**Enclosed delta picking robot cell: product brief**

**Who needs it and why**
- Integrators who fit packing lines to one bakery's site. They need a guarded delta robot that lifts soft round cakes, and heavier packs, from belts into trays.
- Volume: 40 cells a year.

**What it must do**
- Carry 3 kg of goods at 90 picks a minute, 300 mm sideways, with 0.1 s each to grip and release.
- Cover an area 700 mm across, with 150 mm of height.
- Take goods 80 to 100 mm across; repeat within 0.5 mm.
- Keep hold of the goods if power or air fails.

**Site**
- Within 1.9 x 1.9 m and 2.5 m high; at most 1,200 kg. No floor anchors.
- Aisles of 800 mm in front and behind. Clear access at least 1.1 m wide from both.
- Dry hall at up to 25 °C, wiped down, never hosed.

**Fits to**
- Belts running through from side to side: together up to 800 mm wide, 45 mm deep, carrying face 820 mm above the floor, loads up to 60 mm high. The integrator adds belts and their tunnel guards.
- The integrator's cabinet: 220 V servo amplifiers, controller, 24 V supply, and a safety relay that removes drive torque 0.2 s after a stop request. No two of its cables may be swapped by mistake.
- Compressed air at 6 bar.

**Safety**
- Distances to ISO 13857 and ISO 13855.
- No entry until the arms stand still.
- Guards withstand a person leaning with 500 N. The picking stays visible from all sides.

**Cost**
- Works cost up to €20,000, without cabinet and belts.

**Our shop**
- Machining, coating, assembly, sheet metal and welding in house. Regular suppliers for castings, electronics, forgings, mouldings, rubber, springs and printed parts.

## Design

**What 90 picks a minute asks**

A cycle lasts 0.67 s. Less 0.2 s for gripping and releasing, each 300 mm move has 0.23 s, so the plain triangular profile needs 4 x 0.3 / 0.23² = 23 m/s². Smooth starts cost more, and I take 40. Goods, head and half the rods come to about 6 kg, which makes 240 N sideways. This force sizes the drives and shakes the frame.

**Arms, rods and the belt height**

Upper arms of 240 mm on shoulders 220 mm from the centre drive rods of 880 mm. At the lowest, outermost point of the 700 mm area an arm stands at 79°; a 200 mm arm would need 91°, past its 90° limit. The controller keeps the platform in a cylinder 800 across and 200 high. At three points of its lower rim an arm would need 90.1°, so the last fraction of a millimetre there is unavailable. The fingertips hang 195 below the ball plane and come down to 825, just above the belt.

**Three geared shoulders**

Just holding a third of the 60 N of weight on a level 0.24 m arm takes 5 N m, and a 750 W servo gives 2.39, so it can't drive directly. A two-stage planetary reducer of 35:1 gives 2.39 x 35 x 0.94 = 78 N m rated, 235 peak and 514°/s, all rounded down. With the rods at 27°, the 240 N ask 240 x 0.24 / (1.5 x tan 27°) = 75 N m of the hardest-worked arm for a moment. The reducer allows 120 rated and 360 peak. Its own bearings carry the arm: 235 / 0.24 = 980 N at the elbow, 77 mm in front of the bearings' middle, tips them with 75 N m.

The motors lie beside their arms, in housings that start 70 from the arm's middle. The rods reach 59, so with all three arms up they pass by 11.

One polyurethane buffer per arm stops it both ways. A motor that runs away at peak torque brings an estimated 86 J. At 1,160 N/mm that squeezes the buffer by 12 mm and gives 14 kN, or 400 MPa in the 20 mm pin of 42CrMo4.

**Ball joints that open**

The rods tilt sideways by asin(400/880) = 27°. Common spherical rod ends allow about half that. I use 16 mm stainless balls in open cups with acetal liners. A spring across each end of a rod pair, stretched 10 mm at 6.4 N/mm, holds two cups on with 64 N. It pulls inboard of the rods, so it also turns a twisted rod back. The liners have 0.1 mm of play, since a tight one would bind.

**A head for soft cakes and 3 kg packs**

A bought four-jaw gripper closes each jaw by 6. Slotted fingers shift by 13, so their pads cover 72 to 110 across. Holding 3 kg against gravity and 40 m/s² takes 150 N. At 1.5 bar each finger presses with about 105 N, and four hold 210 N at a friction of 0.5. Cakes get 0.3 bar from the same lockable regulator. A check valve and a closed-centre valve trap the air when supply or current fails.

The spindle is set by hand over 45° each way and clamped. A universal joint, locked straight, stands on top; nothing drives it.

**A frame that needs no anchors**

The base plate, 1,670 square and 25 thick, weighs 547 kg and closes the cell from below. An open base frame would be lighter but would leave the cell top-heavy. Four posts of 80 x 4 square tube carry a triangle of roof beams. Welding leaves the frame within 3 mm, so the roof pads are faced afterwards, and three aluminium bars with wide holes shift 3 mm each way to meet the robot's hangers. A rigid roof plate with close holes would pass the frame's error on to the hangers.

**Closing four sides**

The head reaches 485 from the centre, 295 inside the frame's outer face. A light curtain would need 2,000 x 0.2 = 400 mm, and passing goods would break its beams. So 6 mm polycarbonate panes close the side bays, and framed windows of the same sheet close the openings above them. Each bay pane has a 900 x 120 port, bolted shut until the conveyors and a tunnel guard 650 long take its place.

A single door of 1,390 would sweep 1.3 m into the 0.8 m aisle. Paired doors of 694 sweep 0.6 m. Locks that a spring bolts and current opens hold them with 500 N until the arms have braked; electromagnets would free them in a power cut. A pull under each lock, 1.7 m above the base plate, lets a person out from inside.

Held by locks at the top alone, a door would twist inward at the foot when someone leans on it. Steel angles on the sill and under the head rail back the free corners of both doors, and a gap of 2 keeps the push off the locks.

The roof stays open for the heat and the cabinet's cables. Aluminium sheets, 3 thick and screwed to the outside of the head rails, stand up to 2,430, so that nobody reaches over them to the elbows.

**Making 40 a year**

The cost aim rules out patterns and large tools. Frame and doors are sawn tube and laser-cut plate, welded and powder-coated. The robot base is routed from ground plate; a casting would need a pattern and machining too. Brackets, arms and platform are milled. Balls, hangers, spindle and collar are turned. Drive covers are rolled sheet with printed end caps. Only the cup liners, 480 a year plus spares, get a small mould. Motors, reducers, gripper, locks, feet and valves are bought.

**Heat, leads and air**

At full duty I estimate 140 W of drive losses. Aluminium bars lead them from the closed housings into the robot base, which sheds about 12 W/K and so stands 12 K above the room. Motor thermistors stop the robot if a winding gets too hot.

The cabinet's cables end at a hood on the base: three M23 sockets with different coding and one M17. Motor power and encoder plugs differ in thread. Two 4 mm air tubes follow one arm and rod, with loops at the joints.

**Assembly and service**

The frame is welded, drilled to its base plate and coated. The robot is built on the bench with its hangers, hoisted and screwed to the roof bars, which are tightened last. Head and rods follow, then windows, locks, door stops, roof sheets, bay panes and doors. Rods come off by unhooking springs. The reducer's clamp screw faces down, so a motor can be changed in place. A gauge pin through the arm into the bracket sets each encoder's zero.

**Check against the brief**

- 3 kg at 90 picks a minute: to be tested. I estimate 69 N m rms at 100 picks, against 78.
- Area 700 by 150: met, with 79° at the bottom rim and -29° at the top, inside -45 to 90.
- Goods 80 to 100: met, 72 to 110, of which each finger setting covers 12. Whether soft cakes bear 105 x 0.3 / 1.5 = 21 N a finger is to be tested.
- Repeat within 0.5: to be tested. Liner play may scatter the fingertips by 0.17, and frame sway adds to it. So does reducer backlash, with 0.07 at the elbow per arc minute; the reducer's order must limit it.
- Hold without power or air: provided for; leakage to be tested.
- Size: met, 1,694 x 1,670 x 2,430 over the stop button and roof sheets, within 1,900 x 1,900 x 2,500.
- Mass: met by estimate, 1,030 kg of 1,200.
- No anchors: 240 N against 10.1 kN of weight; creep on the floor to be tested.
- Aisle and access: met, 0.6 m of sweep in 0.8 and 1,290 clear for 1,100.
- Hall at 25 °C: to be tested; I expect 60 °C on the motor case. Wiping down is to be tested too: the 0.5 gaps between drive brackets and covers may need a sealant.
- Belts: met, port 900 wide from 770 to 890 above the floor, for belts and loads 800 wide from 775 to 880.
- Cabinet and air: met, 220 V drives, coded sockets and a 6 bar inlet.
- ISO 13855: met at the sides by fixed panes, without a light curtain; at the doors it depends on the stopping time, still to be tested.
- ISO 13857: met at the sides only with port covers or tunnel guards fitted; the cell must never run with a port bare. Met over the open roof only while the sheets stand straight, and missed by 1 when the left one is pushed: elbows rise to 1,935 + 240 x sin 45° + 13 = 2,118, and in a runaway, 10° into its buffer, to 1,935 + 240 x sin 55.5° + 13 = 2,146. Level arms bring them to 780 - 460 - 13 = 307 from the rail's outer face. Over the 2,140 head rail alone high risk would ask 600; over the 2,430 sheets it asks 300. That spares 7 at the middle of the left sheet, where a hand's 100 N on the top edge bends it in by an estimated 8. A fold of 25 outward along that edge would spread the push over the whole sheet and leave about 3; the model still lacks it, and it must be added before release.
- No entry before standstill: missed when a door is pulled hard; the timing is to be tested. The locks let go 0.5 s after a requested stop, 0.3 s after the torque is off. A power cut leaves them bolted, since only current draws the bolts; electromagnets would let go at once, while the brakes are still closing. At a handle the locks hold only 500 x 551 / 644 = 428 N; two hands can pull harder, so stronger locks are needed.
- 500 N lean: to be tested. I estimate 46 mm of bow in a bay pane, with 209 to the head. The doors' free corners bear on stops at the sill and the head rail. Both doors pushed at once, with all the load on the upper edge of one stop, bend it with 2 x 500 x 0.03 = 30 N m, or 80 MPa, where S235 yields at 235.
- Visibility: met, clear panes on all sides.
- Cost: not costed; parts and hours must be added up against the €20,000. Welded tube, plate instead of castings, and bought drives serve it.

Still open: a runaway into a buffer can put 400 to 500 N m on a reducer that allows a peak of 360, so it must be inspected and the arm zeroed again; a reducer with a higher emergency torque has to be chosen. An arm driven over 3° past its range, with the head high and far off centre, can bring a rod against a cover, so the housings must start further from the arms.

design.py (build123d, millimetres) builds the pieces and their assembly, and ends with product, the parts list, where each made piece names the folder of its shop programs. Its other words: bodies: what moves as one, the first standing still; joins: how the copies of a body hold; joints: a tree, each at 0 in the pose drawn; stops: copies that meet at the end of a range; loops: pins that close a linkage; couples: gears, screws, belts and cables; springs: their two ends; cables: drawn only; order: each copy with the way it comes from, and how far; show: about six seconds of the product at work; yearly: how many are made in a year; spec: the ratings, loads, sizes and flows of such a product; drives: what moves each axis; tools: tool points with their payload; tolerances: datums, sizes and fits that matter, by piece. Part 1 of 4:

FILE: design.py
"""Enclosed delta picking cell: a three-arm parallel robot under the roof of a glazed four-post frame."""

from math import acos, asin, atan2, cos, degrees, hypot, radians, sin, sqrt, tan

from build123d import *


# ---- Threads and holes
PITCH = {3: 0.5, 4: 0.7, 5: 0.8, 6: 1, 8: 1.25, 10: 1.5, 12: 1.75, 24: 3}
CORE = {3: 2.5, 4: 3.3, 5: 4.2, 6: 5, 8: 6.8, 10: 8.5, 12: 10.2, 24: 21}
CLEAR = {3: 3.4, 4: 4.5, 5: 5.5, 6: 6.6, 8: 9, 10: 11, 12: 13.5, 24: 26}
SINK = {5: 11.2, 6: 13.4, 10: 22.4, 12: 26.9}  # heads to ISO 10642
LEAD = 0.5  # lead-in chamfer of seats and spigots
EDGE_BREAK = 0.3  # on cut edges that a hand or a lead meets; where a chamfer mill takes it off, it is left undrawn
PIN_PRESS = 0.02  # by which a hole is reamed under a pin of m6 that nothing else keeps in
DOWEL_PLAY = 0.04  # where a dowel only clocks a piece that a spigot centres

# ---- Frame. It comes out of welding within 3, so its pads are faced, and the holes for base, robot, doors and windows are drilled, afterwards.
CELL, TUBE, TUBE_WALL, TUBE_R = 1560, 80, 4, 6
SPAN, POST_AT = CELL - 2 * TUBE, (CELL - TUBE) / 2
BASE, BASE_T, BASE_Z = 1670, 25, 105
BASE_R, BASE_EDGE = 3, 0.5  # its corners, and the chamfer round both faces
SHOE, SHOE_T = 135, 10  # the plate under each post
SHOE_AT = (BASE - SHOE) / 2
SHOE_STEM, STEM_HOLE = POST_AT - SHOE_AT, 34
SHOE_SCREWS = [(45, 45), (45, -40), (-40, 45)]  # drilled into the base plate with the frame standing on it
POST_Z, POST_L, CAP_T = BASE_Z + BASE_T + SHOE_T, 2000, 4
ROOF_Z = POST_Z + POST_L
SILL_Z, MID_Z, HEAD_Z = POST_Z + TUBE / 2, 1150, ROOF_Z - TUBE / 2
POST_WINDOW, POST_WINDOW_Z, CUT_R = (55, 64), 44, 5
POST_WAY, RAIL_WAY, RAIL_WAY_AT, LEAD_HOLE, DOOR_LEAD_D = 40, 20, 545, 14, 5  # cable ways
LEAD_CLIPS, LEAD_OFF, BEAM_EARTH = (-550, -250, 250, 550), 5, (-90, TUBE / 2, 0)  # along the cross beam
ROOF_WINDOW = (100, 60)
CROSS_AT, DIAGONAL_AT, DIAGONAL_ANGLE = 475, 430, 30
DIAGONAL_ENDS = (-(SPAN / 2 - DIAGONAL_AT * sin(radians(DIAGONAL_ANGLE))) / cos(radians(DIAGONAL_ANGLE)),
                 (SPAN / 2 - DIAGONAL_AT * cos(radians(DIAGONAL_ANGLE))) / sin(radians(DIAGONAL_ANGLE)))
PAD, LONG_PAD, PAD_T, PAD_BLANK = (60, 100), (180, 100), 15, 20
BAR_W, BAR_T, BAR_FROM, BAR_ASIDE, BAR_SCREWS = 100, 35, 315, 165, 25
BARS = {"right": (0, CROSS_AT, POST_AT, 770), "front": (240, DIAGONAL_AT, 745, 770), "left": (120, DIAGONAL_AT, 905, 935)}  # azimuth, two pads, end; all stay inside the roof guards when they shift
BAR_Z, BAR_EYE = ROOF_Z + PAD_T, (35, 20)  # place and depth of the M12 for a lifting eye
BAR_HOLE, BAR_BORE, BAR_WASHER = 16, (32, 16), (10.5, 25, 4)  # a bar shifts 3 each way to meet its hanger
HANGER_AT, HANGER_D, HANGER_THREAD, HANGER_CAP = 365, 45, 28, (56, 10)
FOOT_PAD, FOOT_TOP = (130, 12), 215
STOP_AT, STOP_SCREWS, STOP_BOX = -450, 24, (68, 50)  # stop button above the right conveyor opening
ROOF_GUARD, ROOF_GUARD_TOP, ROOF_GUARD_SCREWS = (1556, 364, 3), 2430, (-660, -220, 220, 660)  # sheets outside the head rails: from 2,400 up, the elbows need only be 300 away (ISO 13857)

# ---- Doors
DOOR_W, DOOR_H, DOOR_TUBE, DOOR_WALL, DOOR_R = 694, 1823, (50, 25), 1.5, 3
STILE, DOOR_T = DOOR_TUBE
PIVOT_X, PIVOT_Y = 671, 759.5
PIVOT_PLATE, PIVOT_NOSE, PIVOT_SCREWS = (46, 66, 5), 12, [(x, y) for x in (-15, 15) for y in (31, 48)]
PIN_D, PIN_L = 14, 17  # 200 N at the handle of an open door puts 1,900 N on each pin
BLOCK_L, BLOCK_FLANGE, BLOCK_WINDOW, BLOCK_SCREWS = 76, 1.5, 36, (20, 69)
BLOCK_PLUG = [v - 2 * DOOR_WALL - 0.4 for v in DOOR_TUBE]
DOOR_Z = SILL_Z + TUBE / 2 + PIVOT_PLATE[2] + BLOCK_FLANGE
DOOR_PLAY = HEAD_Z - TUBE / 2 - PIVOT_PLATE[2] - BLOCK_FLANGE - DOOR_Z - DOOR_H  # 1 to 7 in a frame within 3, where the upper pin still enters by 10
DOOR_FLOAT = 0.5  # shims on the upper pin are stacked to leave this; they are drawn as one ring
DOOR_LIGHT = (DOOR_W - 2 * STILE, DOOR_H - 2 * STILE)
DOOR_MID = (DOOR_W - STILE) / 2
STILE_WINDOW, STILE_WINDOW_Z = 20, DOOR_H - 90
TAB_W, TAB_L, TAB_T, TAB_HOLE, TAB_PITCH = 30, 32, 6, 17, 540
TABS = [*[(s * DOOR_LIGHT[0] / 2, k * TAB_PITCH, 90 + 90 * s) for s in (-1, 1) for k in (-1, 0, 1)],
        *[(0, s * DOOR_LIGHT[1] / 2, -90 * s) for s in (-1, 1)]]  # from the middle of the light: across, up, direction
PANE_T, PANE_GAP, PANE_HOLE = 6, 3, 12
PANE_SLEEVE, PANE_WASHER = (6.4, 9), (6.6, 22, 2)  # a steel sleeve takes each screw's pull off the pane
HANDLE_L, HANDLE_D, HANDLE_OFF, HANDLE_POSTS, HANDLE_Z, HANDLE_ACCESS = 270, 12, 30, 88, 1000, 9
DOOR_BACK = POST_AT - PIVOT_Y + DOOR_T / 2  # the door's inner face, from the middle of the rail
GUARD, GUARD_AT, GUARD_SCREWS, GUARD_BOSS = (120, 30, 52), 120, 48, (12, 8)  # guard lock under the head rail; its leads leave by a boss
GUARD_SLOT, GUARD_PULL, GUARD_GAP = (24, 18, 14), (6, 200, 24), 2  # slot for the tongue, with room for a frame within 3; escape pull; gap that keeps a push on the door off the lock
TONGUE_PLATE, TONGUE, TONGUE_SCREWS, TONGUE_Z = (110, 36, 11), (18, 5, 16), 40, -35  # on a pad behind the door's top rail
GUARD_Y = DOOR_BACK + TAB_T + TONGUE_PLATE[2] + GUARD_GAP + GUARD[1] / 2
DOOR_STOP_L, DOOR_STOP_SCREWS = 90, 30  # an angle like the bay cleats', behind the free corners of both doors
_corner = (SPAN / 2 + TUBE_R - PIVOT_X, CELL / 2 - TUBE_R - PIVOT_Y)
DOOR_SWING = round(degrees(atan2(*_corner) + acos((DOOR_T / 2 + TUBE_R) / hypot(*_corner))), 1)  # until it meets the post

# ---- Side windows
PROFILE, SLOT, SLOT_LIP, SLOT_ROOM, SLOT_FLOOR, PROFILE_VOID = 50, 10.4, 3.5, 20, 12, 10
WINDOW_AT, WINDOW_W, JAMB_THREAD = 751, 1386, 16  # 7 from each post, clear of the welds
WINDOW_SHIM = 5  # 2 to 8 in a frame within 3; washers are stacked to suit, and drawn as one ring
VOID_WALL = 2.5
WINDOW_SCREWS, WINDOW_ACCESS = (400, PROFILE / 2 - VOID_WALL - PROFILE_VOID / 2), 7.5  # inside the pane, so that they can't be undone from outside
WINDOW_Z = (MID_Z + TUBE / 2, HEAD_Z - TUBE / 2)
JAMB_L = WINDOW_Z[1] - WINDOW_Z[0] - WINDOW_SHIM - 2 * PROFILE
FACIA, FACIA_T, FACIA_LIGHT, FACIA_R = (1390, 860), 2, (1244, 730), 50
PANE_BITE, GLAZING_SQUEEZE, GLAZING_BARB = 10, 0.2, 0.6  # the pane stands in the slots all round, in rubber channel; a lean of 500 N draws its edges in by 3
WINDOW_ROOM, PANE_GROWTH = (WINDOW_W - 2 * PROFILE + 2 * PANE_BITE, JAMB_L + 2 * PANE_BITE), (3, 2)  # between the channels' floors, and what the pane leaves of it to grow with heat
WINDOW_PANE = [room - growth for room, growth in zip(WINDOW_ROOM, PANE_GROWTH)]

# ---- Side bays. A clear pane shuts each, lapped behind posts and mid rail. Heights count from the top of the base plate.
BAY_Z = BASE_Z + BASE_T
BAY_TOP, BAY_SIDE, BAY_INNER, BAY_PITCH = MID_Z - BAY_Z, SPAN / 2 + 14, 240, 410  # its fixings: the top row, those on the posts, those between, and their pitch down a post
BAY_HOLE, BAY_RIM, BAY_R = 14, 24, 5  # the holes are wide, so that the pane can grow with heat
BAY_NOTCH = (8, 160)  # its lower corners clear sills and door pivots: gap to the post, and height
BAY_STUD, BAY_STUD_FLANGE, BAY_SLEEVE = (6, 20), (7.5, 0.8), (8, 10)  # weld stud to ISO 13918; the sleeve passes over its flange
CLEAT, CLEAT_T, CLEAT_L, CLEAT_HOLE, CLEAT_SCREWS, CLEAT_THREAD = 30, 5, 44, 20, 12, 14  # two angles hold its foot to the base plate
# The conveyors' port. Its cover is unbolted only to make way for them and their tunnel guard (ISO 13857), whose flange takes the same six screws
BAY_PORT, BAY_PORT_Z, BAY_PORT_R, BAY_PORT_HOLE = (900, 120), 700, 15, 7
PORT_SLEEVE, PORT_WASHER = (4.3, 6), (4.3, 12, 1)  # the cover lies outside, so that a push bears on the pane and not on its screws

# ---- The mechanism. Arm angles count from the horizontal, downward positive.
AZIMUTHS = (180, 300, 60)
SHOULDER_R, SHOULDER_Z, ARM_L, ROD_L, PAIR, PLATFORM_R = 220, 1935, 240, 880, 104, 55
ARM_RANGE = (-45, 90)
WORK_D, WORK_Z = 800, (1020, 1220)  # the controller keeps the platform in this cylinder, also when jogging; the head then stays 200 from the frame
TOOL_AT, TOOL_TURN = Vector(-55, 5, 1150), 60

# ---- Drives. Their z runs along the shoulder axis from the middle of the arm toward the motor.
OUTPUT_Z, BRACKET_Z, BRACKET_T, SEAM_Z, END_Z = 48, 70, 25, 370, 430  # the housing starts 11 beyond the rods, which pass it with all three arms up on their buffers
OUTPUT_D, OUTPUT_CIRCLE = 63, 50  # ISO 9409-1-50
OUTPUT_SCREWS, OUTPUT_DOWEL = [45 * k for k in range(1, 8)], 0
NOSE_D, FLANGE_D, FLANGE_Z, FLANGE_T, FLANGE_CIRCLE, REDUCER_L = 90, 118, 30, 7, 109, 132  # planetary reducer, size 90
FLANGE_SCREWS = [22.5 + 45 * k for k in range(8)]
RING_D, SUNS, PLANETS = 72, (12, 18), (0, 120, 240)  # pitch circles: 7 to 1, then 5 to 1
STAGES = [1 + RING_D / sun for sun in SUNS]
RATIO = STAGES[0] * STAGES[1]
MOTOR, MOTOR_PILOT, MOTOR_CIRCLE, MOTOR_SHAFT, MOTOR_FLANGE = 80, 70, 90, (19, 35), 8  # 80 mm servo flange
MOTOR_SCREWS = (45, 135, 225, 315)
MOTOR_Z, MOTOR_TORQUE, MOTOR_RPM, EFFICIENCY = OUTPUT_Z + REDUCER_L, (2.39, 7.16), 3000, 0.94
SOCKETS, SOCKET_Y, PLUG_L = [(-18, 95, 17), (18, 115, 12)], 53, 42  # place and thread: M17 for power and brake, M12 for encoder and PTC, so that neither takes the other's plug
HEAT_BAR, HEAT_BAR_Z, HEAT_BAR_SCREWS, HEAT_BAR_THREAD = (20, 110, 70), MOTOR_Z + 55, 22, 13  # two bars lead each motor's heat into the robot base
HEAT_PAD, HEAT_GAP = (70, 50, 2), 1.5  # between bar and motor
HEAT_BAR_X = MOTOR / 2 + HEAT_GAP + HEAT_BAR[0] / 2
HOUSING_R, COVER_T, COVER_FLANGE, COVER_BEND = 85, 2, 20, 2
GASKET_T, GASKET_GAP, SPACER_D = 2, 1.6, 8  # spacers set the squeeze at 20%
COVER_SCREWS, CAP_SCREW, COVER_SCREW_AT = (90, 205, 320), 400, HOUSING_R + 13
END_WALL, END_FILLET, END_LIP, END_EAR = 3, 6, 8, 4
BRACKET_R, BRACKET_WEB = HOUSING_R - COVER_T - 0.5, OUTPUT_Z + FLANGE_Z - BRACKET_Z
BRACKET_SCREWS, BRACKET_DOWELS, BRACKET_THREAD, DOWEL_DEPTH = (-68, -48, 5, 70), (-28, 28), 16, 10  # the screws miss the hood's gasket and the stop pin
# One buffer stops the arm both ways. Arm, head and 3 kg at full speed bring 45 J, and the motor, still at its peak, 41 J more: 14 kN at 12 of squeeze, 10 degrees of the arm.
BUFFER_D, BUFFER_R, BUFFER_ANGLE, BUFFER_Z, STOP_PAST = 64, 78, 52, 24, 0.5  # 1,160 N/mm; it is met half a degree past each end of the range
STOP_PIN, STOP_FILLET, STOP_FLANGE, STOP_SPIGOT, STOP_THREAD = 20, 2, (44, 10), 12, 15  # 400 MPa in the pin; its bolted flange puts 100 MPa on the bracket, its spigot 60
STOP_XY = (BUFFER_R * cos(radians(BUFFER_ANGLE)), BUFFER_R * sin(radians(BUFFER_ANGLE)))
ZERO_PIN, ZERO_DEPTH, ZERO_R = 8, 10, 70  # with an arm level, a gauge pin goes through its rear lug into the bracket, and the encoder is zeroed

# ---- Upper arm
HUB_D, HUB_FACE, HUB_BACK, HUB_RECESS, HUB_FLOOR, HUB_HOLE = 82, 25, OUTPUT_Z + 3, 70, 15, 20
ARM_DOWEL, ARM_DOWEL_PRESS, ARM_DOWEL_VENT = (6, 16), 0.03, 4  # an h6 pin, pressed 0.01 to 0.03 tight down to a floor in the bare arm; it slips into the reducer's H7 hole
ARM_W, ARM_WEB, ARM_RIM, ARM_POCKET_R, ARM_POCKET_TO = 40, 6, 5, 5.5, 180
ELBOW_D, ELBOW_CONE, ARM_KNEE, ARM_FILLET = 26, 8, (198, -1), 8
LUG_R, LUG_FACE, LUG_TIP, LUG_ROOT = 82, 10, 4, (30, 26)  # two lugs meet the buffer: their length, and face, back and root from their middle line; 100 MPa at the root
LUG_LEAD = degrees(asin((BUFFER_D / 2 + LUG_FACE) / BUFFER_R))
LUG_ANGLES = (BUFFER_ANGLE - LUG_LEAD + ARM_RANGE[0] - STOP_PAST, BUFFER_ANGLE + LUG_LEAD + ARM_RANGE[1] + STOP_PAST)  # of the upper stop and the lower

# ---- Ball joints and rods
BALL_D, BALL_OFF, STUD_NECK, STUD_COLLAR, STUD_FLATS, STUD_L, STUD_FILLET = 16, 20, (7, 9), (14, 4), 12, 12, 1.2  # the neck widens from ball to collar
BOSS_W, STUD_THREAD, BALL_TILT = PAIR - 2 * BALL_OFF, 15, 50
CUP_D, LINER_D, LINER_SKIRT, PEG_D = 24, 20, 1.5, 4
LINER_PLAY = 0.1  # across the ball, so that a liner at the tight end of its moulding still runs
END_NECK, END_TAPER, END_D, END_L, END_SPIGOT, END_FILLET_R = 9, (22, 35), 15, 50, 25, 3
ROD_D, ROD_WALL, GLUE_GAP = 14, 0.8, 0.15
SPRING_AT, SPRING_PIN = 42, (4, 30)
# A stirrup swings on each cross pin. The spring pulls on it inboard of the rod, and so turns a twisted rod back.
STIRRUP_W, STIRRUP_T, STIRRUP_BEND, STIRRUP_SPAN, STIRRUP_L, STIRRUP_WAIST = 10, 2, 2, 17, 20, 7
BUSH_D, BUSH_L, BUSH_FLANGE = 5.5, 3, (9.5, 0.75)
SPRING_D, SPRING_WIRE, SPRING_COILS = 12, 2, 22  # 6.4 N/mm: it holds two cups on their balls with 64 N, at 500 MPa in its hooks and 650 while it is hooked on
SPRING_FREE = (SPRING_COILS + 1) * SPRING_WIRE + 2 * (SPRING_D - 2 * SPRING_WIRE)  # inside the hooks
HOOK_AT = STIRRUP_L - STIRRUP_T - 2  # from the pin; a hook's eye sits on the corners of the waist, 2 off the stirrup's inner face
SPRING_L = PAIR - 2 * HOOK_AT  # inside the hooks, as fitted

# ---- Platform and tool. Their z counts from the plane of the six balls.
BEAM_D, PLATFORM_CONE, PLATFORM_BORE, PLATFORM_FILLET = 20, 17, 30, 7
PLATFORM_POCKET, PLATFORM_POCKET_AT = (22, 48, 18), 34
COLLAR_D, COLLAR_L, COLLAR_CIRCLE, COLLAR_SCREWS, COLLAR_THREAD = 75, 40, 58, (60, 180, 300), 13
COLLAR_BORE = 22.06  # close round the shank, so that it bears the clamp screw and the bearings don't
COLLAR_Z = -BEAM_D / 2 - PLATFORM_CONE
COLLAR_HEAD, COLLAR_POCKETS = (10, 19), (14, 22, 55, (0, 120, 240))  # counterbore; pockets: size, depth, circle, places
BEARING, SPIGOT_L = (17, 35, 10), 2.8  # 6003
BEARING_Z = COLLAR_Z - 3 - 2 * BEARING[2]
CLAMP_Z = COLLAR_Z - COLLAR_L + 9
TOOL_SWING, SWING_SLOT = 45, (6, 4)  # the tool's dowel runs in a slot under the collar, so that the air tubes can't be wound up
TOOL_Z, TOOL_T, SPINDLE_D, STUB_D, STUB_TOP, CROSS_PIN_Z = COLLAR_Z - COLLAR_L - 9, 8, 22, 12, 39, 19
NUT_D, NUT_TOP, SHIM_T = 16, -18, 1.5
TOOL_CIRCLE, TOOL_RECESS, TOOL_SCREWS, TOOL_DOWEL = 31.5, 20, (45, 135, 225, 315), 0  # ISO 9409-1-31.5-4-M5
TOOL_PIN, TOOL_PIN_OUT = (5, 20), 8  # m6 can be loose in the flange's H7 hole: the dowel then stands on the gripper, and still reaches 2 into its slot
ADAPTER_T, GRIPPER_CIRCLE, GRIPPER_PILOT = 7, 60, 46
GRIPPER_Z = TOOL_Z - ADAPTER_T
CARDAN_D, CARDAN_L, CARDAN_Z = 25, 74, 9
CARDAN_BLOCK, YOKE_DOWEL = 14, 30  # the spindle's stub and a dowel in the upper yoke, each cross-pinned, bear on the joint's block and lock it straight
YOKE_Z, YOKE_PIN_Z = STUB_TOP + CARDAN_BLOCK, STUB_TOP - CROSS_PIN_Z
GRIPPER_D, GRIPPER_L, GUIDE_D, GUIDE_L, GRIPPER_BORE = 70, 30, 86, 20, 50
PISTON_STROKE, JAW_STROKE, WEDGE_PIN = 10, 6, (14, -46)
JAWS, JAW_W, JAW_Z, JAW_SCREWS = (0, 90, 180, 270), 14, -52, (28, 37)
PORTS = [(20, -8), (-20, -24)]  # azimuth and height of the M5 air ports
FINGER_W, FINGER_T, FINGER_FROM, FINGER_R, FINGER_L, FINGER_KEY, FINGER_BEND = 22, 7, 24, 57, 60, 1, 3.5
FINGER_PAD = (20, 44, 2)
FINGER_SET, FINGER_NOSE = 13, 9  # a slot sets each finger for goods from 72 to 110 across, and so limits how far it squeezes them

# ---- Robot base and wiring
PLATE_Z, PLATE_T, NOTCH_R, EAR_R, PLATE_FILLET, CENTRE_HOLE = SHOULDER_Z + HOUSING_R, 20, 240, 30, 12, 50
PLATE_TOP = PLATE_Z + PLATE_T
HANGER_L, HANGER_PILOT = BAR_Z - PLATE_TOP, (25, 3)
HANGER_XY = Vector(HANGER_AT, BAR_ASIDE).rotate(Axis.Z, -AZIMUTHS[2])  # in the frame of a drive
CABLE_HOLE, CABLE_XY, PLATE_BORE, PLATE_THREAD = 22, (151, -107), (15, 8.6), 12
HOOD_R, HOOD_H, HOOD_T, HOOD_BEND, HOOD_FLANGE, HOOD_GAP, HOOD_SCREW = 200, 70, 1.5, 1.5, 20, 0.2, (212, 95)
FOAM_T, FOAM_GAP = 3, 2  # the gaskets of hood and lid, and their spacers
HOOD_WALLS, HOOD_Z = [30 + 60 * k for k in range(6)], PLATE_TOP + FOAM_GAP
LID, LID_OPENING, LID_T, LID_CIRCLE, CLINCH_HOLE = 366, 330, 3, 400, 5.4
CONNECTORS, CODINGS = [(330, 0), (330, -55), (330, 55)], (80, 160, 240)  # axis 1, 2, 3: wall and place along it; angle of the coding key
CONTROL, LEADS = (30, 70), [(30, -70), (30, -35), (30, 0)]  # front doors, stop button, rear doors
AIR_INLET, RELEASE = (90, -60), (210, 0)
CONNECTOR_FLATS = 22.5  # two flats in each hole keep an axis connector from turning
HOOD_HOLES = [*[(*c, 24.5, CONNECTOR_FLATS) for c in CONNECTORS], (*CONTROL, 20.5, None), *[(*g, 12.5, None) for g in (*LEADS, AIR_INLET, RELEASE)]]
LEAD_SOCKET, LEAD_PLUG = 13, (45, 7)  # M12 x 1 to IEC 61076-2-101; the plug's length, and that of its thread
BOARD, BOARD_AT, BOARD_HOLES, BOARD_LIFT = (120, 70, 1.6), (-20, 105), (110, 60), 10
HEADERS = {"J1": (28, 24), "J2": (-40, -24), "J3": (-24, -24), "J4": (-8, -24), "J5": (-40, 24), "J6": (-24, 24),
           "J7": (16, -24), "J8": (36, -24), "J9": (44, 0)}
VALVE, VALVE_AT, VALVE_SCREWS, VALVE_PORTS = (30, 100, 15), (75, 45), 24, (-14, 0)
REGULATOR, REGULATOR_AT, REGULATOR_SCREWS, REGULATOR_PORTS, REGULATOR_PORT_Z = (30, 56, 32), (-66, 0), 22, (-10, 10), -24
EARTHS, LUG_T, LUG_BARREL = [(100, -60), (330, -20), (40, -135), (30, -95)], 0.8, 6  # a screw for each wire: from the supply, and to frame, hood and lid
HOOD_EARTH, LID_EARTH, EARTH_STUD = (270, 70), (-40, -60), (4, 12)  # clinched studs; all earth seats are masked
HOSE_D, HOSE_CLIPS, HOSE_Z, HOSE_TIES = 4, (70, 135), -31, (150, 440, 730)
HOSE_LOOP = 110  # off the rod's lower end: slack for a tool that is set to either stop, anywhere in the workspace

UP, DOWN = (Align.CENTER, Align.CENTER, Align.MIN), (Align.CENTER, Align.CENTER, Align.MAX)
CUT = Mode.SUBTRACT


# ======== Features that many pieces share. They work at the current Locations, into -z.
def polar(r, angle):
    return r * cos(radians(angle)), r * sin(radians(angle))


def circle_of(d, angles, z=0):
    return [(*polar(d / 2, a), z) for a in angles]


def facing(normal, points):
    """Places on a face with that outward normal."""
    return Locations(*[Plane(p, z_dir=normal).location for p in points])


def drill(d, depth, lead=0):
    Cylinder(d / 2, depth, align=DOWN, mode=CUT)
    if lead:
        Cone(d / 2, d / 2 + lead, lead, align=DOWN, mode=CUT)


def tap(d, depth):
    """A blind thread, drilled three pitches deeper."""
    drill(d, depth)
    drill(CORE[d], depth + 3 * PITCH[d])


def sink(d, depth):
    drill(CLEAR[d], depth, (SINK[d] - CLEAR[d]) / 2)


def turn(profile, mode=Mode.ADD):
    """Revolves (radius, z) corners about z."""
    with BuildSketch(Plane.XZ) as section:
        Polygon(*profile, align=None)
    revolve(section.sketch, Axis.Z, mode=mode)


def sleeve(inner, outer, z0, z1, mode=Mode.ADD):
    turn([(inner / 2, z0), (outer / 2, z0), (outer / 2, z1), (inner / 2, z1)], mode)


def rounded(plane, size, r, at=((0, 0),)):
    with BuildSketch(plane) as outline:
        with Locations(*at):
            RectangleRounded(*size[:2], r)
    return outline.sketch


def box_section(plane, size=(TUBE, TUBE), wall=TUBE_WALL, r=TUBE_R):
    with BuildSketch(plane) as section:
        RectangleRounded(*size, r)
        RectangleRounded(size[0] - 2 * wall, size[1] - 2 * wall, r - wall, mode=CUT)
    return section.sketch


def trough(r, top, z=0):
    """The U of a drive housing: half round below its axis, straight up to top."""
    with BuildSketch(Plane.XY.offset(z)) as outline:
        with BuildLine():
            Polyline((r, 0), (r, top), (-r, top), (-r, 0))
            ThreePointArc((-r, 0), (0, -r), (r, 0))
        make_face()
    return outline.sketch


def hexagon(flats, z=0):
    with BuildSketch(Plane.XY.offset(z)) as outline:
        RegularPolygon(flats / 2, 6, major_radius=False)
    return outline.sketch


# ======== Frame
CORNERS = [Rot(0, 0, a) for a in (0, 90, 180, 270)]
BASE_SCREWS = [tuple((c * Pos(SHOE_AT + x, SHOE_AT + y)).position)[:2] for c in CORNERS for x, y in SHOE_SCREWS]
BASE_FEET = [tuple((c * Pos(POST_AT, POST_AT)).position)[:2] for c in CORNERS]
PIVOT_HOLES = [(s * PIVOT_X + x, POST_AT - PIVOT_Y + y) for s in (-1, 1) for x, y in PIVOT_SCREWS]
GUARD_HOLES = [(s * GUARD_AT + k * GUARD_SCREWS, GUARD_Y) for s in (-1, 1) for k in (-1, 1)]
GUARD_WAYS = [(s * GUARD_AT, GUARD_Y) for s in (-1, 1)]
DOOR_STOP_HOLES = [(s * DOOR_STOP_SCREWS, DOOR_BACK + CLEAT_HOLE) for s in (-1, 1)]
ROOF_GUARD_HOLES = [(x, -TUBE / 2, 0) for x in ROOF_GUARD_SCREWS]
WINDOW_HOLES = [(s * WINDOW_SCREWS[0], POST_AT - WINDOW_AT + WINDOW_SCREWS[1]) for s in (-1, 1)]
STOP_HOLES = [(STOP_AT + s * STOP_SCREWS, -TUBE / 2, 0) for s in (-1, 1)]
BASE_CLEATS = [tuple((c * Pos(s * BAY_INNER + k * CLEAT_SCREWS, PANE_T + CLEAT_HOLE - SPAN / 2)).position)[:2] for c in (CORNERS[3], CORNERS[1]) for s in (-1, 1) for k in (-1, 1)]
PAD_HOLES = [(0, s * BAR_SCREWS) for s in (-1, 1)]
LONG_PAD_HOLES, REAR_PAD_HOLES = [[polar(s * BAR_SCREWS, hand * DIAGONAL_ANGLE) for s in (-1, 1)] for hand in (-1, 1)]


def lifted(points, z):
    return [(x, y, z) for x, y in points]


def make_base_plate():
    with BuildPart() as p:
        extrude(rounded(Plane.XY, (BASE, BASE), BASE_R), BASE_T)
        chamfer(p.edges().filter_by(Plane.XY), BASE_EDGE)
        for d, holes in ((24, BASE_FEET), (10, BASE_SCREWS)):
            for side, z in ((1, BASE_T), (-1, 0)):
                with facing((0, 0, side), lifted(holes, z)):
                    drill(d, BASE_T, LEAD)
        with Locations(*lifted(BASE_CLEATS, BASE_T)):
            tap(6, CLEAT_THREAD)
            drill(6, LEAD, LEAD)
    return p.part


def make_corner_plate():
    with BuildPart() as p:
        extrude(rounded(Plane.XY, (SHOE, SHOE), 3), SHOE_T)
        with Locations((SHOE_STEM, SHOE_STEM, SHOE_T)):
            drill(STEM_HOLE, SHOE_T)
        with Locations(*lifted(SHOE_SCREWS, SHOE_T)):
            sink(10, SHOE_T)
    return p.part


def deburr(tube):
    """Breaks the outer edge of both ends of a tube as sawn."""
    chamfer([edge for end in tube.faces() if end.inner_wires() for edge in end.outer_wire().edges()], EDGE_BREAK)


def make_post():
    with BuildPart() as p:
        deburr(extrude(box_section(Plane.XY), POST_L))
        extrude(rounded(Plane.XZ.offset(TUBE / 2), POST_WINDOW, CUT_R, [(0, POST_WINDOW_Z)]), -TUBE_WALL, mode=CUT)
        with facing((0, -1, 0), [(0, -TUBE / 2, z - POST_Z) for z in (MID_Z, HEAD_Z)]):
            drill(POST_WAY, TUBE_WALL)
    return p.part


def make_post_cap():
    with BuildPart() as p:
        extrude(rounded(Plane.XY, (TUBE - 2, TUBE - 2), TUBE_R - 1), CAP_T)
    return p.part


def rail():
    """A rail lies along x, with the outside of the cell toward -y."""
    deburr(extrude(box_section(Plane.YZ.offset(-SPAN / 2)), SPAN))


def make_sill():
    with BuildPart() as p:
        rail()
        with Locations(*lifted(PIVOT_HOLES + DOOR_STOP_HOLES, TUBE / 2)):
            drill(4, TUBE_WALL)
    return p.part


def make_door_head_rail():
    with BuildPart() as p:
        rail()
        for d, holes in ((4, PIVOT_HOLES + GUARD_HOLES + DOOR_STOP_HOLES), (GUARD_BOSS[0] + 1, GUARD_WAYS)):
            with facing((0, 0, -1), lifted(holes, -TUBE / 2)):
                drill(d, TUBE_WALL)
        with facing((0, 1, 0), [(s * RAIL_WAY_AT, TUBE / 2, 0) for s in (-1, 1)]):
            drill(RAIL_WAY, TUBE_WALL)
        with facing((0, -1, 0), ROOF_GUARD_HOLES):
            drill(4, TUBE_WALL)
    return p.part


def make_side_head_rail():
    with BuildPart() as p:
        rail()
        extrude(rounded(Plane.XZ.offset(-TUBE / 2), ROOF_WINDOW, CUT_R), TUBE_WALL, mode=CUT)
        with facing((0, -1, 0), ROOF_GUARD_HOLES):
            drill(4, TUBE_WALL)
        with facing((0, 0, -1), lifted(WINDOW_HOLES, -TUBE / 2)):
            drill(4, TUBE_WALL)
    return p.part


def make_left_mid_rail():
    with BuildPart() as p:
        rail()
        with Locations(*lifted(WINDOW_HOLES, TUBE / 2)):
            drill(4, TUBE_WALL)
    return p.part


def make_right_mid_rail():
    with BuildPart() as p:
        add(make_left_mid_rail())
        with facing((0, -1, 0), STOP_HOLES):
            drill(4, TUBE_WALL)
        with facing((0, -1, 0), [(STOP_AT, -TUBE / 2, 0)]):
            drill(LEAD_HOLE, TUBE_WALL)
    return p.part


def make_cross_beam():
    with BuildPart() as p:
        rail()
        extrude(rounded(Plane.XZ, ROOF_WINDOW, CUT_R), TUBE / 2, both=True, mode=CUT)
        with facing((0, 1, 0), [BEAM_EARTH]):
            drill(4, TUBE_WALL)
    return p.part


MITRES = [(DIAGONAL_ENDS[0], 0, 180 + DIAGONAL_ANGLE), (DIAGONAL_ENDS[1], 0, 270 + DIAGONAL_ANGLE)]  # place, and the direction that each faces
MITRE_TIPS = [x - TUBE / 2 * tan(radians(a)) for x, _, a in MITRES]


def make_diagonal_beam():
    edge = TUBE / 2 - EDGE_BREAK
    with BuildPart() as p:
        extrude(box_section(Plane.YZ), SPAN, both=True)
        for (x, y, a), tip, inward in zip(MITRES, MITRE_TIPS, (1, -1)):
            split(bisect_by=Plane((x, y, 0), z_dir=(*polar(-1, a), 0)))
            for s in (-1, 1):  # the mitre's upper and lower edge are broken, and so is its tip
                split(bisect_by=Plane((x, y, s * edge), z_dir=(*polar(-1, a), -s)))
            split(bisect_by=Plane((tip, edge, 0), z_dir=(inward, -1, 0)))
    return p.part


def pad(size, holes):
    with BuildPart() as p:
        extrude(rounded(Plane.XY, size, 3), PAD_T)
        with Locations(*lifted(holes, PAD_T)):
            drill(10, PAD_T)
    return p.part


def make_roof_pad():
    return pad(PAD, PAD_HOLES)


def make_long_roof_pad():
    return pad(LONG_PAD, LONG_PAD_HOLES)


def make_rear_roof_pad():
    return pad(LONG_PAD, REAR_PAD_HOLES)


def bar_holes(which):
    return [(x, y) for x in BARS[which][1:3] for _, y in PAD_HOLES]


def roof_bar(which):
    """x counts from the middle of the cell."""
    with BuildPart() as p:
        with BuildSketch(Plane.YZ.offset(BAR_FROM)):
            Rectangle(BAR_W, BAR_T, align=(Align.CENTER, Align.MIN))
        extrude(amount=BARS[which][3] - BAR_FROM)
        with Locations(*lifted(bar_holes(which), BAR_T)):
            drill(BAR_HOLE, BAR_T)
            drill(*BAR_BORE)
        with Locations((HANGER_AT, 0, BAR_T)):
            drill(CLEAR[12], BAR_T)
        with facing((-1, 0, 0), [(BAR_FROM, BAR_EYE[0], BAR_T / 2)]):
            tap(12, BAR_EYE[1])
    return p.part


def make_right_roof_bar():
    return roof_bar("right")


def make_front_roof_bar():
    return roof_bar("front")


def make_left_roof_bar():
    return roof_bar("left")


def make_hanger():
    r, pilot, long = HANGER_D / 2, HANGER_PILOT[0] / 2 - 0.03, HANGER_PILOT[1]
    with BuildPart() as p:
        turn([(0, -long), (pilot - LEAD, -long), (pilot, LEAD - long), (pilot, 0), (r - LEAD, 0), (r, LEAD),
              (r, HANGER_L - LEAD), (r - LEAD, HANGER_L), (0, HANGER_L)])
        with Locations((0, 0, HANGER_L)):
            tap(12, HANGER_THREAD)
        with facing((0, 0, -1), [(0, 0, -long)]):
            tap(12, HANGER_THREAD)
    return p.part


def make_hanger_cap():
    r, t = HANGER_CAP[0] / 2, HANGER_CAP[1]
    with BuildPart() as p:
        turn([(0, 0), (r, 0), (r, t - 1), (r - 1, t), (0, t)])
        with Locations((0, 0, t)):
            sink(12, t)
    return p.part


ROOF_GUARD_FIXINGS = [(x, HEAD_Z - ROOF_GUARD_TOP + ROOF_GUARD[1] / 2, ROOF_GUARD[2]) for x in ROOF_GUARD_SCREWS]


def make_roof_guard():
    """About its middle: x along the head rail, y up, z out of the cell."""
    with BuildPart() as p:
        extrude(rounded(Plane.XY, ROOF_GUARD, 5), ROOF_GUARD[2])
        chamfer(p.edges().filter_by(Plane.XY), 0.8)  # the cabinet's cables pass over it
        with Locations(*ROOF_GUARD_FIXINGS):
            drill(CLEAR[4] + 1, ROOF_GUARD[2])
    return p.part


# ======== Doors. They stand along z, with the outside toward -y.
def door_section(plane, size=DOOR_TUBE):
    return box_section(plane, size, DOOR_WALL, DOOR_R)


def make_hinge_stile():
    with BuildPart() as p:
        extrude(door_section(Plane.XY), DOOR_H)
        with facing((0, -1, 0), [(0, -DOOR_T / 2, DOOR_H - z) for z in BLOCK_SCREWS]):
            drill(CLEAR[4], DOOR_WALL)
        extrude(rounded(Plane.XZ.offset(-DOOR_T / 2), (STILE_WINDOW, STILE_WINDOW), 3.5, [(0, STILE_WINDOW_Z)]), DOOR_WALL, mode=CUT)
    return p.part


def lock_stile(hand):
    with BuildPart() as p:
        extrude(door_section(Plane.XY), DOOR_H)
        split(bisect_by=Plane((0, 0, STILE / 2), z_dir=(hand, 0, 1)))
        split(bisect_by=Plane((0, 0, DOOR_H - STILE / 2), z_dir=(hand, 0, -1)))
        with facing((0, -1, 0), [(0, -DOOR_T / 2, HANDLE_Z + s * HANDLE_POSTS) for s in (-1, 1)]):
            drill(CLEAR[4], DOOR_WALL)
        with facing((0, 1, 0), [(0, DOOR_T / 2, HANDLE_Z + s * HANDLE_POSTS) for s in (-1, 1)]):
            drill(HANDLE_ACCESS, DOOR_WALL)
    return p.part


def make_left_lock_stile():
    return lock_stile(1)


def make_right_lock_stile():
    return lock_stile(-1)


def make_door_rail():
    with BuildPart() as p:
        extrude(door_section(Plane.YZ, (DOOR_T, STILE)), DOOR_W - STILE)
        split(bisect_by=Plane((DOOR_LIGHT[0] + STILE / 2, 0, 0), z_dir=(-1, 0, -1)))
    return p.part


def make_pane_tab():
    with BuildPart() as p:
        with BuildSketch():
            Rectangle(TAB_HOLE, TAB_W, align=(Align.MIN, Align.CENTER))
            with Locations((TAB_L - TAB_W / 2, 0)):
                Circle(TAB_W / 2)
        extrude(amount=TAB_T)
        with Locations((TAB_HOLE, 0, TAB_T)):
            drill(6, TAB_T)
    return p.part


PANE_HOLES = [(x + polar(TAB_HOLE, a)[0], y + polar(TAB_HOLE, a)[1]) for x, y, a in TABS]


def make_door_pane():
    with BuildPart() as p:
        extrude(rounded(Plane.XY, [v - 2 * PANE_GAP for v in DOOR_LIGHT], 5), PANE_T)
        with Locations(*lifted(PANE_HOLES, PANE_T)):
            drill(PANE_HOLE, PANE_T)  # wide, so that the pane can grow with heat
    return p.part


def make_pivot_block():
    with BuildPart() as p:
        extrude(rounded(Plane.XY, BLOCK_PLUG, 2.5), BLOCK_L)
        chamfer(p.faces().sort_by(Axis.Z)[-1].edges(), 1)
        extrude(rounded(Plane.XY, DOOR_TUBE, DOOR_R), -BLOCK_FLANGE)
        extrude(rounded(Plane.XZ, (BLOCK_WINDOW, BLOCK_WINDOW), 5, [(0, sum(BLOCK_SCREWS) / 2)]), DOOR_T, both=True, mode=CUT)
        with facing((0, 0, -1), [(0, 0, -BLOCK_FLANGE)]):
            drill(PIN_D + 0.3, PIN_L + 1, LEAD)
        with facing((0, -1, 0), [(0, -DOOR_T / 2, z) for z in BLOCK_SCREWS]):
            drill(3.1, DOOR_T)
    return p.part


def make_pivot_plate():
    t = PIVOT_PLATE[2]
    with BuildPart() as p:
        extrude(rounded(Plane.XY, PIVOT_PLATE, 5, [(0, PIVOT_PLATE[1] / 2 - PIVOT_NOSE)]), t)
        with facing((0, 0, -1), [(0, 0, 0)]):
            sink(6, t)
        with Locations(*lifted(PIVOT_SCREWS, t)):
            drill(CLEAR[4], t)
    return p.part


def make_pivot_pin():
    r = PIN_D / 2
    with BuildPart() as p:
        turn([(0, 0), (r, 0), (r, PIN_L - 1), (r - 1, PIN_L), (0, PIN_L)])
        with Locations((0, 0, PIN_L)):
            drill(6, PIN_L)
    return p.part


TONGUE_HOLES = [(s * TONGUE_SCREWS, 0) for s in (-1, 1)]


def make_tongue_pad():
    with BuildPart() as p:
        extrude(rounded(Plane.XY, TONGUE_PLATE, 3), TAB_T)
        with Locations(*lifted(TONGUE_HOLES, TAB_T)):
            drill(5, TAB_T)
    return p.part


DOOR_STOP_FIXINGS = [(s * DOOR_STOP_SCREWS, CLEAT_HOLE, CLEAT_T) for s in (-1, 1)]


def make_door_stop():
    """Its heel lies along x, where the doors shut against it, and its foot points into the cell."""
    with BuildPart() as p:
        with BuildSketch(Plane.YZ):
            Rectangle(CLEAT, CLEAT_T, align=Align.MIN)
            Rectangle(CLEAT_T, CLEAT, align=Align.MIN)
        extrude(amount=DOOR_STOP_L / 2, both=True)
        with Locations(*DOOR_STOP_FIXINGS):
            drill(CLEAR[4], CLEAT_T)
    return p.part


# ======== Side windows
def quarter_turns(points):
    return [[(x * c - y * s, x * s + y * c) for x, y in points] for c, s in ((1, 0), (0, 1), (-1, 0), (0, -1))]


_edge, _lip = PROFILE / 2, PROFILE / 2 - SLOT_LIP
_half_side = [(_edge - 1, _edge), (SLOT / 2, _edge), (SLOT / 2, _lip), (SLOT_ROOM / 2, _lip), (SLOT_ROOM / 2, SLOT_FLOOR + 3), (SLOT_ROOM / 2 - 3, SLOT_FLOOR)]
PROFILE_OUTLINE = [point for side in quarter_turns(_half_side + [(-x, y) for x, y in reversed(_half_side)]) for point in side]
PROFILE_VOIDS = quarter_turns([(_edge - VOID_WALL - i * PROFILE_VOID, _edge - VOID_WALL - j * PROFILE_VOID) for i, j in ((0, 0), (1, 0), (1, 1), (0, 1))])
WINDOW_CORNERS = [(s * (WINDOW_W - PROFILE) / 2, 0) for s in (-1, 1)]
WINDOW_FIXINGS = [(s * WINDOW_SCREWS[0], WINDOW_SCREWS[1]) for s in (-1, 1)]


def slot_profile(plane):
    with BuildSketch(plane) as section:
        Polygon(*PROFILE_OUTLINE, align=None)
        for void in PROFILE_VOIDS:
            Polygon(*void, align=None, mode=CUT)
        Circle(CORE[6] / 2, mode=CUT)
    return section.sketch


def make_window_rail():
    with BuildPart() as p:
        extrude(slot_profile(Plane.YZ), WINDOW_W / 2, both=True)
        with Locations(*lifted(WINDOW_CORNERS, SLOT_FLOOR)):
            drill(CLEAR[6], 2 * SLOT_FLOOR)
        with Locations(*lifted(WINDOW_FIXINGS, PROFILE / 2)):
            drill(CLEAR[4], PROFILE)
            drill(WINDOW_ACCESS, PROFILE - 2 * VOID_WALL)
    return p.part


def make_window_jamb():
    with BuildPart() as p:
        extrude(slot_profile(Plane.XY), JAMB_L)
        for way, z in ((-1, 0), (1, JAMB_L)):
            with facing((0, 0, way), [(0, 0, z)]):
                drill(6, JAMB_THREAD)
    return p.part


def make_window_facia():
    with BuildPart() as p:
        extrude(rounded(Plane.XY, FACIA, 2), FACIA_T)
        extrude(rounded(Plane.XY, FACIA_LIGHT, FACIA_R), FACIA_T, mode=CUT)
    return p.part


def glazing_channel(length):
    """Along x, in the slot that faces +z of a profile about the origin. Its barbs snap in behind the slot's lips."""
    half = [(SLOT / 2, _edge), (SLOT / 2, _lip), (SLOT / 2 + GLAZING_BARB, _lip), (SLOT / 2, _lip - 3), (SLOT / 2, SLOT_FLOOR)]
    with BuildPart() as p:
        with BuildSketch(Plane.YZ):
            Polygon(*half[::-1], *[(-y, z) for y, z in half], align=None)
        extrude(amount=length / 2, both=True)
        with Locations((0, 0, PROFILE / 2)):
            Box(length, PANE_T - GLAZING_SQUEEZE, PANE_BITE, align=DOWN, mode=CUT)
    return p.part


def make_window_pane():
    with BuildPart() as p:
        extrude(rounded(Plane.XY, WINDOW_PANE, 5), PANE_T)
    return p.part


# ======== Side bays. On a pane, x runs along the bay, y up and z out of the cell.
BAY_STUDS = [*[(s * BAY_SIDE, BAY_TOP - k * BAY_PITCH) for s in (-1, 1) for k in range(3)], *[(s * BAY_INNER, BAY_TOP) for s in (-1, 1)]]
BAY_SCREWS = [(s * BAY_INNER, CLEAT_HOLE) for s in (-1, 1)]
PORT_COVER_HOLES = [(i * (BAY_PORT[0] / 2 + BAY_RIM), j * (BAY_PORT[1] / 2 + BAY_RIM)) for i in (-1, 0, 1) for j in (-1, 1)]
PORT_SCREWS = [(x, BAY_PORT_Z + y) for x, y in PORT_COVER_HOLES]


def make_bay_pane():
    foot, side = SPAN / 2 - BAY_NOTCH[0], BAY_SIDE + BAY_RIM
    half = [(foot, PANE_GAP), (foot, BAY_NOTCH[1]), (side, BAY_NOTCH[1]), (side, BAY_TOP + BAY_RIM)]
    with BuildPart() as p:
        with BuildSketch() as outline:
            Polygon(*half, *[(-x, y) for x, y in reversed(half)], align=None)
            fillet(outline.vertices(), BAY_R)
        extrude(amount=PANE_T)
        extrude(rounded(Plane.XY, BAY_PORT, BAY_PORT_R, [(0, BAY_PORT_Z)]), PANE_T, mode=CUT)
        for d, holes in ((BAY_HOLE, BAY_STUDS + BAY_SCREWS), (BAY_PORT_HOLE, PORT_SCREWS)):
            with Locations(*lifted(holes, PANE_T)):
                drill(d, PANE_T)
    return p.part


def make_port_cover():
    with BuildPart() as p:
        extrude(rounded(Plane.XY, [v + 4 * BAY_RIM for v in BAY_PORT], BAY_PORT_R), PANE_T)
        with Locations(*lifted(PORT_COVER_HOLES, PANE_T)):
            drill(BAY_PORT_HOLE, PANE_T)
    return p.part


CLEAT_HOLES = [(s * CLEAT_SCREWS, CLEAT_HOLE, CLEAT_T) for s in (-1, 1)]


def make_bay_cleat():
    """Its heel lies along x, and its foot points into the cell."""
    with BuildPart() as p:
        with BuildSketch(Plane.YZ):
            Rectangle(CLEAT, CLEAT_T, align=Align.MIN)
            Rectangle(CLEAT_T, CLEAT, align=Align.MIN)
        extrude(amount=CLEAT_L / 2, both=True)
        with Locations(*CLEAT_HOLES):
            drill(CLEAR[6], CLEAT_T)
        with facing((0, -1, 0), [(0, 0, CLEAT_HOLE)]):
            drill(6, CLEAT_T)
    return p.part


# ======== Robot base. In the frame of a drive, x points outward and the motor lies toward -y.
def thrice(points):
    return [tuple(Vector(*p).rotate(Axis.Z, a))[:2] for a in AZIMUTHS for p in points]


def in_drive(point, k=2):
    return tuple(Vector(*point).rotate(Axis.Z, AZIMUTHS[k]))[:2]


WING = (SHOULDER_R - HOUSING_R - COVER_FLANGE, SHOULDER_R + HOUSING_R + COVER_FLANGE)
BRACKET_MID = BRACKET_Z + BRACKET_T / 2
PLATE_SCREWS = thrice([(SHOULDER_R + x, -BRACKET_MID) for x in BRACKET_SCREWS])

PLATE_DOWELS = thrice([(SHOULDER_R + x, -BRACKET_MID) for x in BRACKET_DOWELS])
PLATE_COVERS = thrice([(SHOULDER_R + s * COVER_SCREW_AT, -z) for s in (-1, 1) for z in (*COVER_SCREWS, CAP_SCREW)])
PLATE_BARS = thrice([(SHOULDER_R + s * HEAT_BAR_X, k * HEAT_BAR_SCREWS - HEAT_BAR_Z) for s in (-1, 1) for k in (-1, 1)])
PLATE_HANGERS, PLATE_CABLES = thrice([tuple(HANGER_XY)]), thrice([CABLE_XY])
PLATE_HOOD = [tuple(Vector(HOOD_SCREW[0], s * HOOD_SCREW[1]).rotate(Axis.Z, a))[:2] for a in HOOD_WALLS for s in (-1, 1)]
BOARD_SCREWS = [(i * BOARD_HOLES[0] / 2, j * BOARD_HOLES[1] / 2) for i in (-1, 1) for j in (-1, 1)]
PLATE_BOARD = [(BOARD_AT[0] + x, BOARD_AT[1] + y) for x, y in BOARD_SCREWS]
PLATE_VALVE = [in_drive((x, y + s * apart)) for (x, y), apart in ((VALVE_AT, VALVE_SCREWS), (REGULATOR_AT, REGULATOR_SCREWS)) for s in (-1, 1)]
LID_SCREWS = [polar(LID_CIRCLE / 2, a + 30) for a in HOOD_WALLS]


def base_outline():
    meets = (NOTCH_R + WING[0] / 2) * tan(radians(30)) + WING[0] * cos(radians(30))  # where the notch runs into the next wing
    with BuildSketch() as outline:
        Polygon(*thrice([(WING[0], -END_Z), (WING[1], -END_Z), (WING[1], -BRACKET_Z), (NOTCH_R, -BRACKET_Z), (NOTCH_R, meets)]), align=None)
        with Locations(*PLATE_HANGERS):
            Circle(EAR_R)
        inner = thrice([(NOTCH_R, -BRACKET_Z), (NOTCH_R, meets), *[(WING[1], HANGER_XY.Y + s * EAR_R) for s in (-1, 1)]])
        fillet([v for v in outline.vertices() if min(hypot(v.X - x, v.Y - y) for x, y in inner) < 1], PLATE_FILLET)
    return outline.sketch


def make_robot_base():
    with BuildPart() as p:
        extrude(base_outline(), PLATE_T)
        with Locations((0, 0, PLATE_T)):
            drill(CENTRE_HOLE, PLATE_T)  # for the air tube and the valve's lead
        with Locations(*lifted(PLATE_CABLES, PLATE_T)):
            drill(CABLE_HOLE, PLATE_T, 1)
        with Locations(*lifted(PLATE_SCREWS, PLATE_T)):
            drill(CLEAR[8], PLATE_T)
            drill(*PLATE_BORE)
        with Locations(*lifted(PLATE_DOWELS, PLATE_T)):
            drill(6, PLATE_T)
        with Locations(*lifted(PLATE_BARS, PLATE_T)):
            drill(CLEAR[6], PLATE_T)
        with Locations(*lifted(PLATE_HANGERS, PLATE_T)):
            drill(HANGER_PILOT[0], HANGER_PILOT[1] + 1, LEAD)
        with Locations(*lifted(PLATE_HOOD + EARTHS, PLATE_T)):
            tap(4, PLATE_THREAD)
        with Locations(*lifted(PLATE_BOARD, PLATE_T)):
            tap(3, PLATE_THREAD - 4)
        with facing((0, 0, -1), lifted(PLATE_HANGERS, 0)):
            sink(12, PLATE_T)
        with facing((0, 0, -1), lifted(PLATE_CABLES, 0)):
            drill(CABLE_HOLE, 1, 1)
        with facing((0, 0, -1), lifted(PLATE_COVERS, 0)):
            tap(4, PLATE_THREAD)
        with facing((0, 0, -1), lifted(PLATE_VALVE, 0)):
            tap(3, PLATE_THREAD)
    return p.part


def mitre(x):
    """Half the width of a side of the hood, so far from its middle."""
    return x * tan(radians(30)) - HOOD_GAP


def hood_flange():
    inner, outer = HOOD_R + HOOD_BEND, HOOD_R + HOOD_FLANGE
    with BuildSketch() as outline:
        Polygon((inner, -mitre(inner)), (outer, -mitre(outer)), (outer, mitre(outer)), (inner, mitre(inner)), align=None)
        Circle(NOTCH_R - 1, mode=Mode.INTERSECT)
        with Locations(*[(HOOD_SCREW[0], s * HOOD_SCREW[1]) for s in (-1, 1)]):
            Circle(CLEAR[5] / 2, mode=CUT)
    return outline.sketch


def lid_outline(flats, z=0):
    with BuildSketch(Plane.XY.offset(z)) as outline:
        RegularPolygon(flats / 2, 6, major_radius=False)
        fillet(outline.vertices(), 10)
    return outline.sketch


def panel_hole(d, flats=None):
    with BuildSketch() as outline:
        Circle(d / 2)
        if flats:
            Rectangle(2 * d, flats, mode=Mode.INTERSECT)
    return outline.sketch


def make_junction_hood():
    """Walls and flanges meet edge to edge; the six corners are TIG welded tight from top to rim, and dressed flat underneath."""
    t, r = HOOD_T, HOOD_BEND
    top = HOOD_R - t - r
    with BuildPart() as wall:
        with BuildSketch(Plane.XZ) as section:
            with BuildLine():
                FilletPolyline((top - 1, HOOD_H - t / 2), (HOOD_R - t / 2, HOOD_H - t / 2), (HOOD_R - t / 2, t / 2), (HOOD_R + HOOD_FLANGE, t / 2), radius=r + t / 2)
                offset(amount=t / 2, kind=Kind.INTERSECTION, side=Side.BOTH)
            make_face()
            Rectangle(HOOD_R + r, HOOD_H, align=Align.MIN, mode=Mode.INTERSECT)
        extrude(amount=mitre(HOOD_R - t), both=True)
        with Locations(*[(HOOD_R, s * (mitre(top) + t), HOOD_H) for s in (-1, 1)]):
            Box(4 * (t + r), 2 * t, t + r, align=DOWN, mode=CUT)  # relief of the upper bend
        extrude(hood_flange(), t)
    with BuildPart() as p:
        extrude(hexagon(2 * top, HOOD_H - t), t)
        with PolarLocations(0, 6, HOOD_WALLS[0]):
            add(wall.part)
        extrude(lid_outline(LID_OPENING, HOOD_H), -t, mode=CUT)
        with Locations(*lifted(LID_SCREWS, HOOD_H)):
            drill(CLINCH_HOLE, t)
        for azimuth, along, d, flats in (*HOOD_HOLES, (*HOOD_EARTH, EARTH_STUD[0], None)):
            with BuildSketch(Plane(on_hood(azimuth, along))) as hole:
                add(panel_hole(d, flats))
            extrude(hole.sketch, -t, mode=CUT)
    return p.part


def make_hood_gasket():
    with BuildPart() as p:
        with BuildSketch():
            add(hexagon(2 * (HOOD_R + HOOD_FLANGE)))
            Circle(NOTCH_R - 1, mode=Mode.INTERSECT)
            add(hexagon(2 * HOOD_R), mode=CUT)
            with Locations(*PLATE_HOOD):
                Circle(SPACER_D / 2, mode=CUT)
        extrude(amount=FOAM_T)
    return p.part


def make_hood_lid():
    with BuildPart() as p:
        extrude(lid_outline(LID), LID_T)
        with Locations(*lifted(LID_SCREWS, LID_T)):
            drill(CLEAR[4] + 0.5, LID_T)
        with Locations((*LID_EARTH, LID_T)):
            drill(EARTH_STUD[0], LID_T)
    return p.part


def make_lid_gasket():
    with BuildPart() as p:
        extrude(lid_outline(LID), FOAM_T)
        extrude(lid_outline(LID_OPENING), FOAM_T, mode=CUT)
        with Locations(*lifted(LID_SCREWS, FOAM_T)):
            drill(SPACER_D, FOAM_T)
    return p.part


def on_hood(azimuth, along):
    """A place on the outside of one of the hood's walls, z outward."""
    return Rot(0, 0, azimuth) * Pos(HOOD_R, along, HOOD_H / 2) * Rot(0, 90, 0)


def make_brake_board():
    with BuildPart() as p:
        extrude(rounded(Plane.XY, BOARD, 3), BOARD[2])
        with Locations(*lifted(BOARD_SCREWS, BOARD[2])):
            drill(3.2, BOARD[2])
    return p.part


# ======== Drive: x outward, y up, z along the shoulder axis
ZERO_HOLE = polar(ZERO_R, LUG_ANGLES[1])


def make_drive_bracket():
    with BuildPart() as p:
        extrude(trough(BRACKET_R, HOUSING_R), BRACKET_T)
        with Locations((0, 0, BRACKET_T)):
            drill(FLANGE_D + 1, BRACKET_T - BRACKET_WEB)
        with Locations((0, 0, BRACKET_WEB)):
            drill(NOSE_D, BRACKET_WEB, LEAD)
        with Locations(*circle_of(FLANGE_CIRCLE, FLANGE_SCREWS, BRACKET_WEB)):
            drill(5, BRACKET_WEB)
        with facing((0, 0, -1), [(*STOP_XY, 0)]):
            drill(STOP_PIN, STOP_SPIGOT + 1, LEAD)
            drill(CLEAR[10], BRACKET_T)
        with facing((0, 0, -1), [(*ZERO_HOLE, 0)]):
            drill(ZERO_PIN, ZERO_DEPTH, LEAD)
            drill(ZERO_PIN - 0.2, ZERO_DEPTH + 1)
        with facing((0, 1, 0), [(x, HOUSING_R, BRACKET_T / 2) for x in BRACKET_SCREWS]):
            tap(8, BRACKET_THREAD)
        with facing((0, 1, 0), [(x, HOUSING_R, BRACKET_T / 2) for x in BRACKET_DOWELS]):
            drill(6, DOWEL_DEPTH)
            drill(5.8, DOWEL_DEPTH + 1)
    return p.part


def make_stop_pin():
    """Its flange lies on the bracket at z = 0."""
    r, spigot, flange, t, end = STOP_PIN / 2, STOP_PIN / 2 - 0.02, STOP_FLANGE[0] / 2, STOP_FLANGE[1], BUFFER_Z - BRACKET_Z
    with BuildPart() as p:
        turn([(0, end), (r - 1, end), (r, end + 1), (r, -t), (flange - LEAD, -t), (flange, LEAD - t), (flange, 0),
              (spigot, 0), (spigot, STOP_SPIGOT - LEAD), (spigot - LEAD, STOP_SPIGOT), (0, STOP_SPIGOT)])
        fillet([e for e in p.edges().filter_by(GeomType.CIRCLE) if abs(e.radius - r) + abs(e.arc_center.Z + t) < 0.01], STOP_FILLET)
        with Locations((0, 0, STOP_SPIGOT)):
            tap(10, STOP_THREAD)
    return p.part


def make_heat_bar():
    """It hangs from y = 0, where it is bedded on the robot base in thermal paste."""
    with BuildPart() as p:
        Box(*HEAT_BAR, align=(Align.CENTER, Align.MAX, Align.CENTER))
        with facing((0, 1, 0), [(0, 0, s * HEAT_BAR_SCREWS) for s in (-1, 1)]):
            tap(6, HEAT_BAR_THREAD)
    return p.part


def make_thermal_pad():
    with BuildPart() as p:
        Box(*HEAT_PAD, align=UP)
    return p.part


COVER_TOP = HOUSING_R - GASKET_GAP


def make_drive_cover():
    t, r, out = COVER_T, COVER_BEND, HOUSING_R + COVER_FLANGE
    with BuildPart() as p:
        with BuildSketch(Plane.XY.offset(BRACKET_Z)) as section:
            add(trough(HOUSING_R, COVER_TOP))
            Polygon((-out, COVER_TOP), (-out, COVER_TOP - t), (out, COVER_TOP - t), (out, COVER_TOP), align=None)
            add(trough(HOUSING_R - t, COVER_TOP), mode=CUT)
            for x, y, radius in ((HOUSING_R, COVER_TOP - t, r), (HOUSING_R - t, COVER_TOP, r + t)):
                fillet([v for v in section.vertices() if hypot(abs(v.X) - x, v.Y - y) < 0.01], radius)
        extrude(amount=SEAM_Z - BRACKET_Z)
        with facing((0, 1, 0), [(s * COVER_SCREW_AT, COVER_TOP, z) for s in (-1, 1) for z in COVER_SCREWS]):
            drill(CLEAR[4] + 1, t)
    return p.part
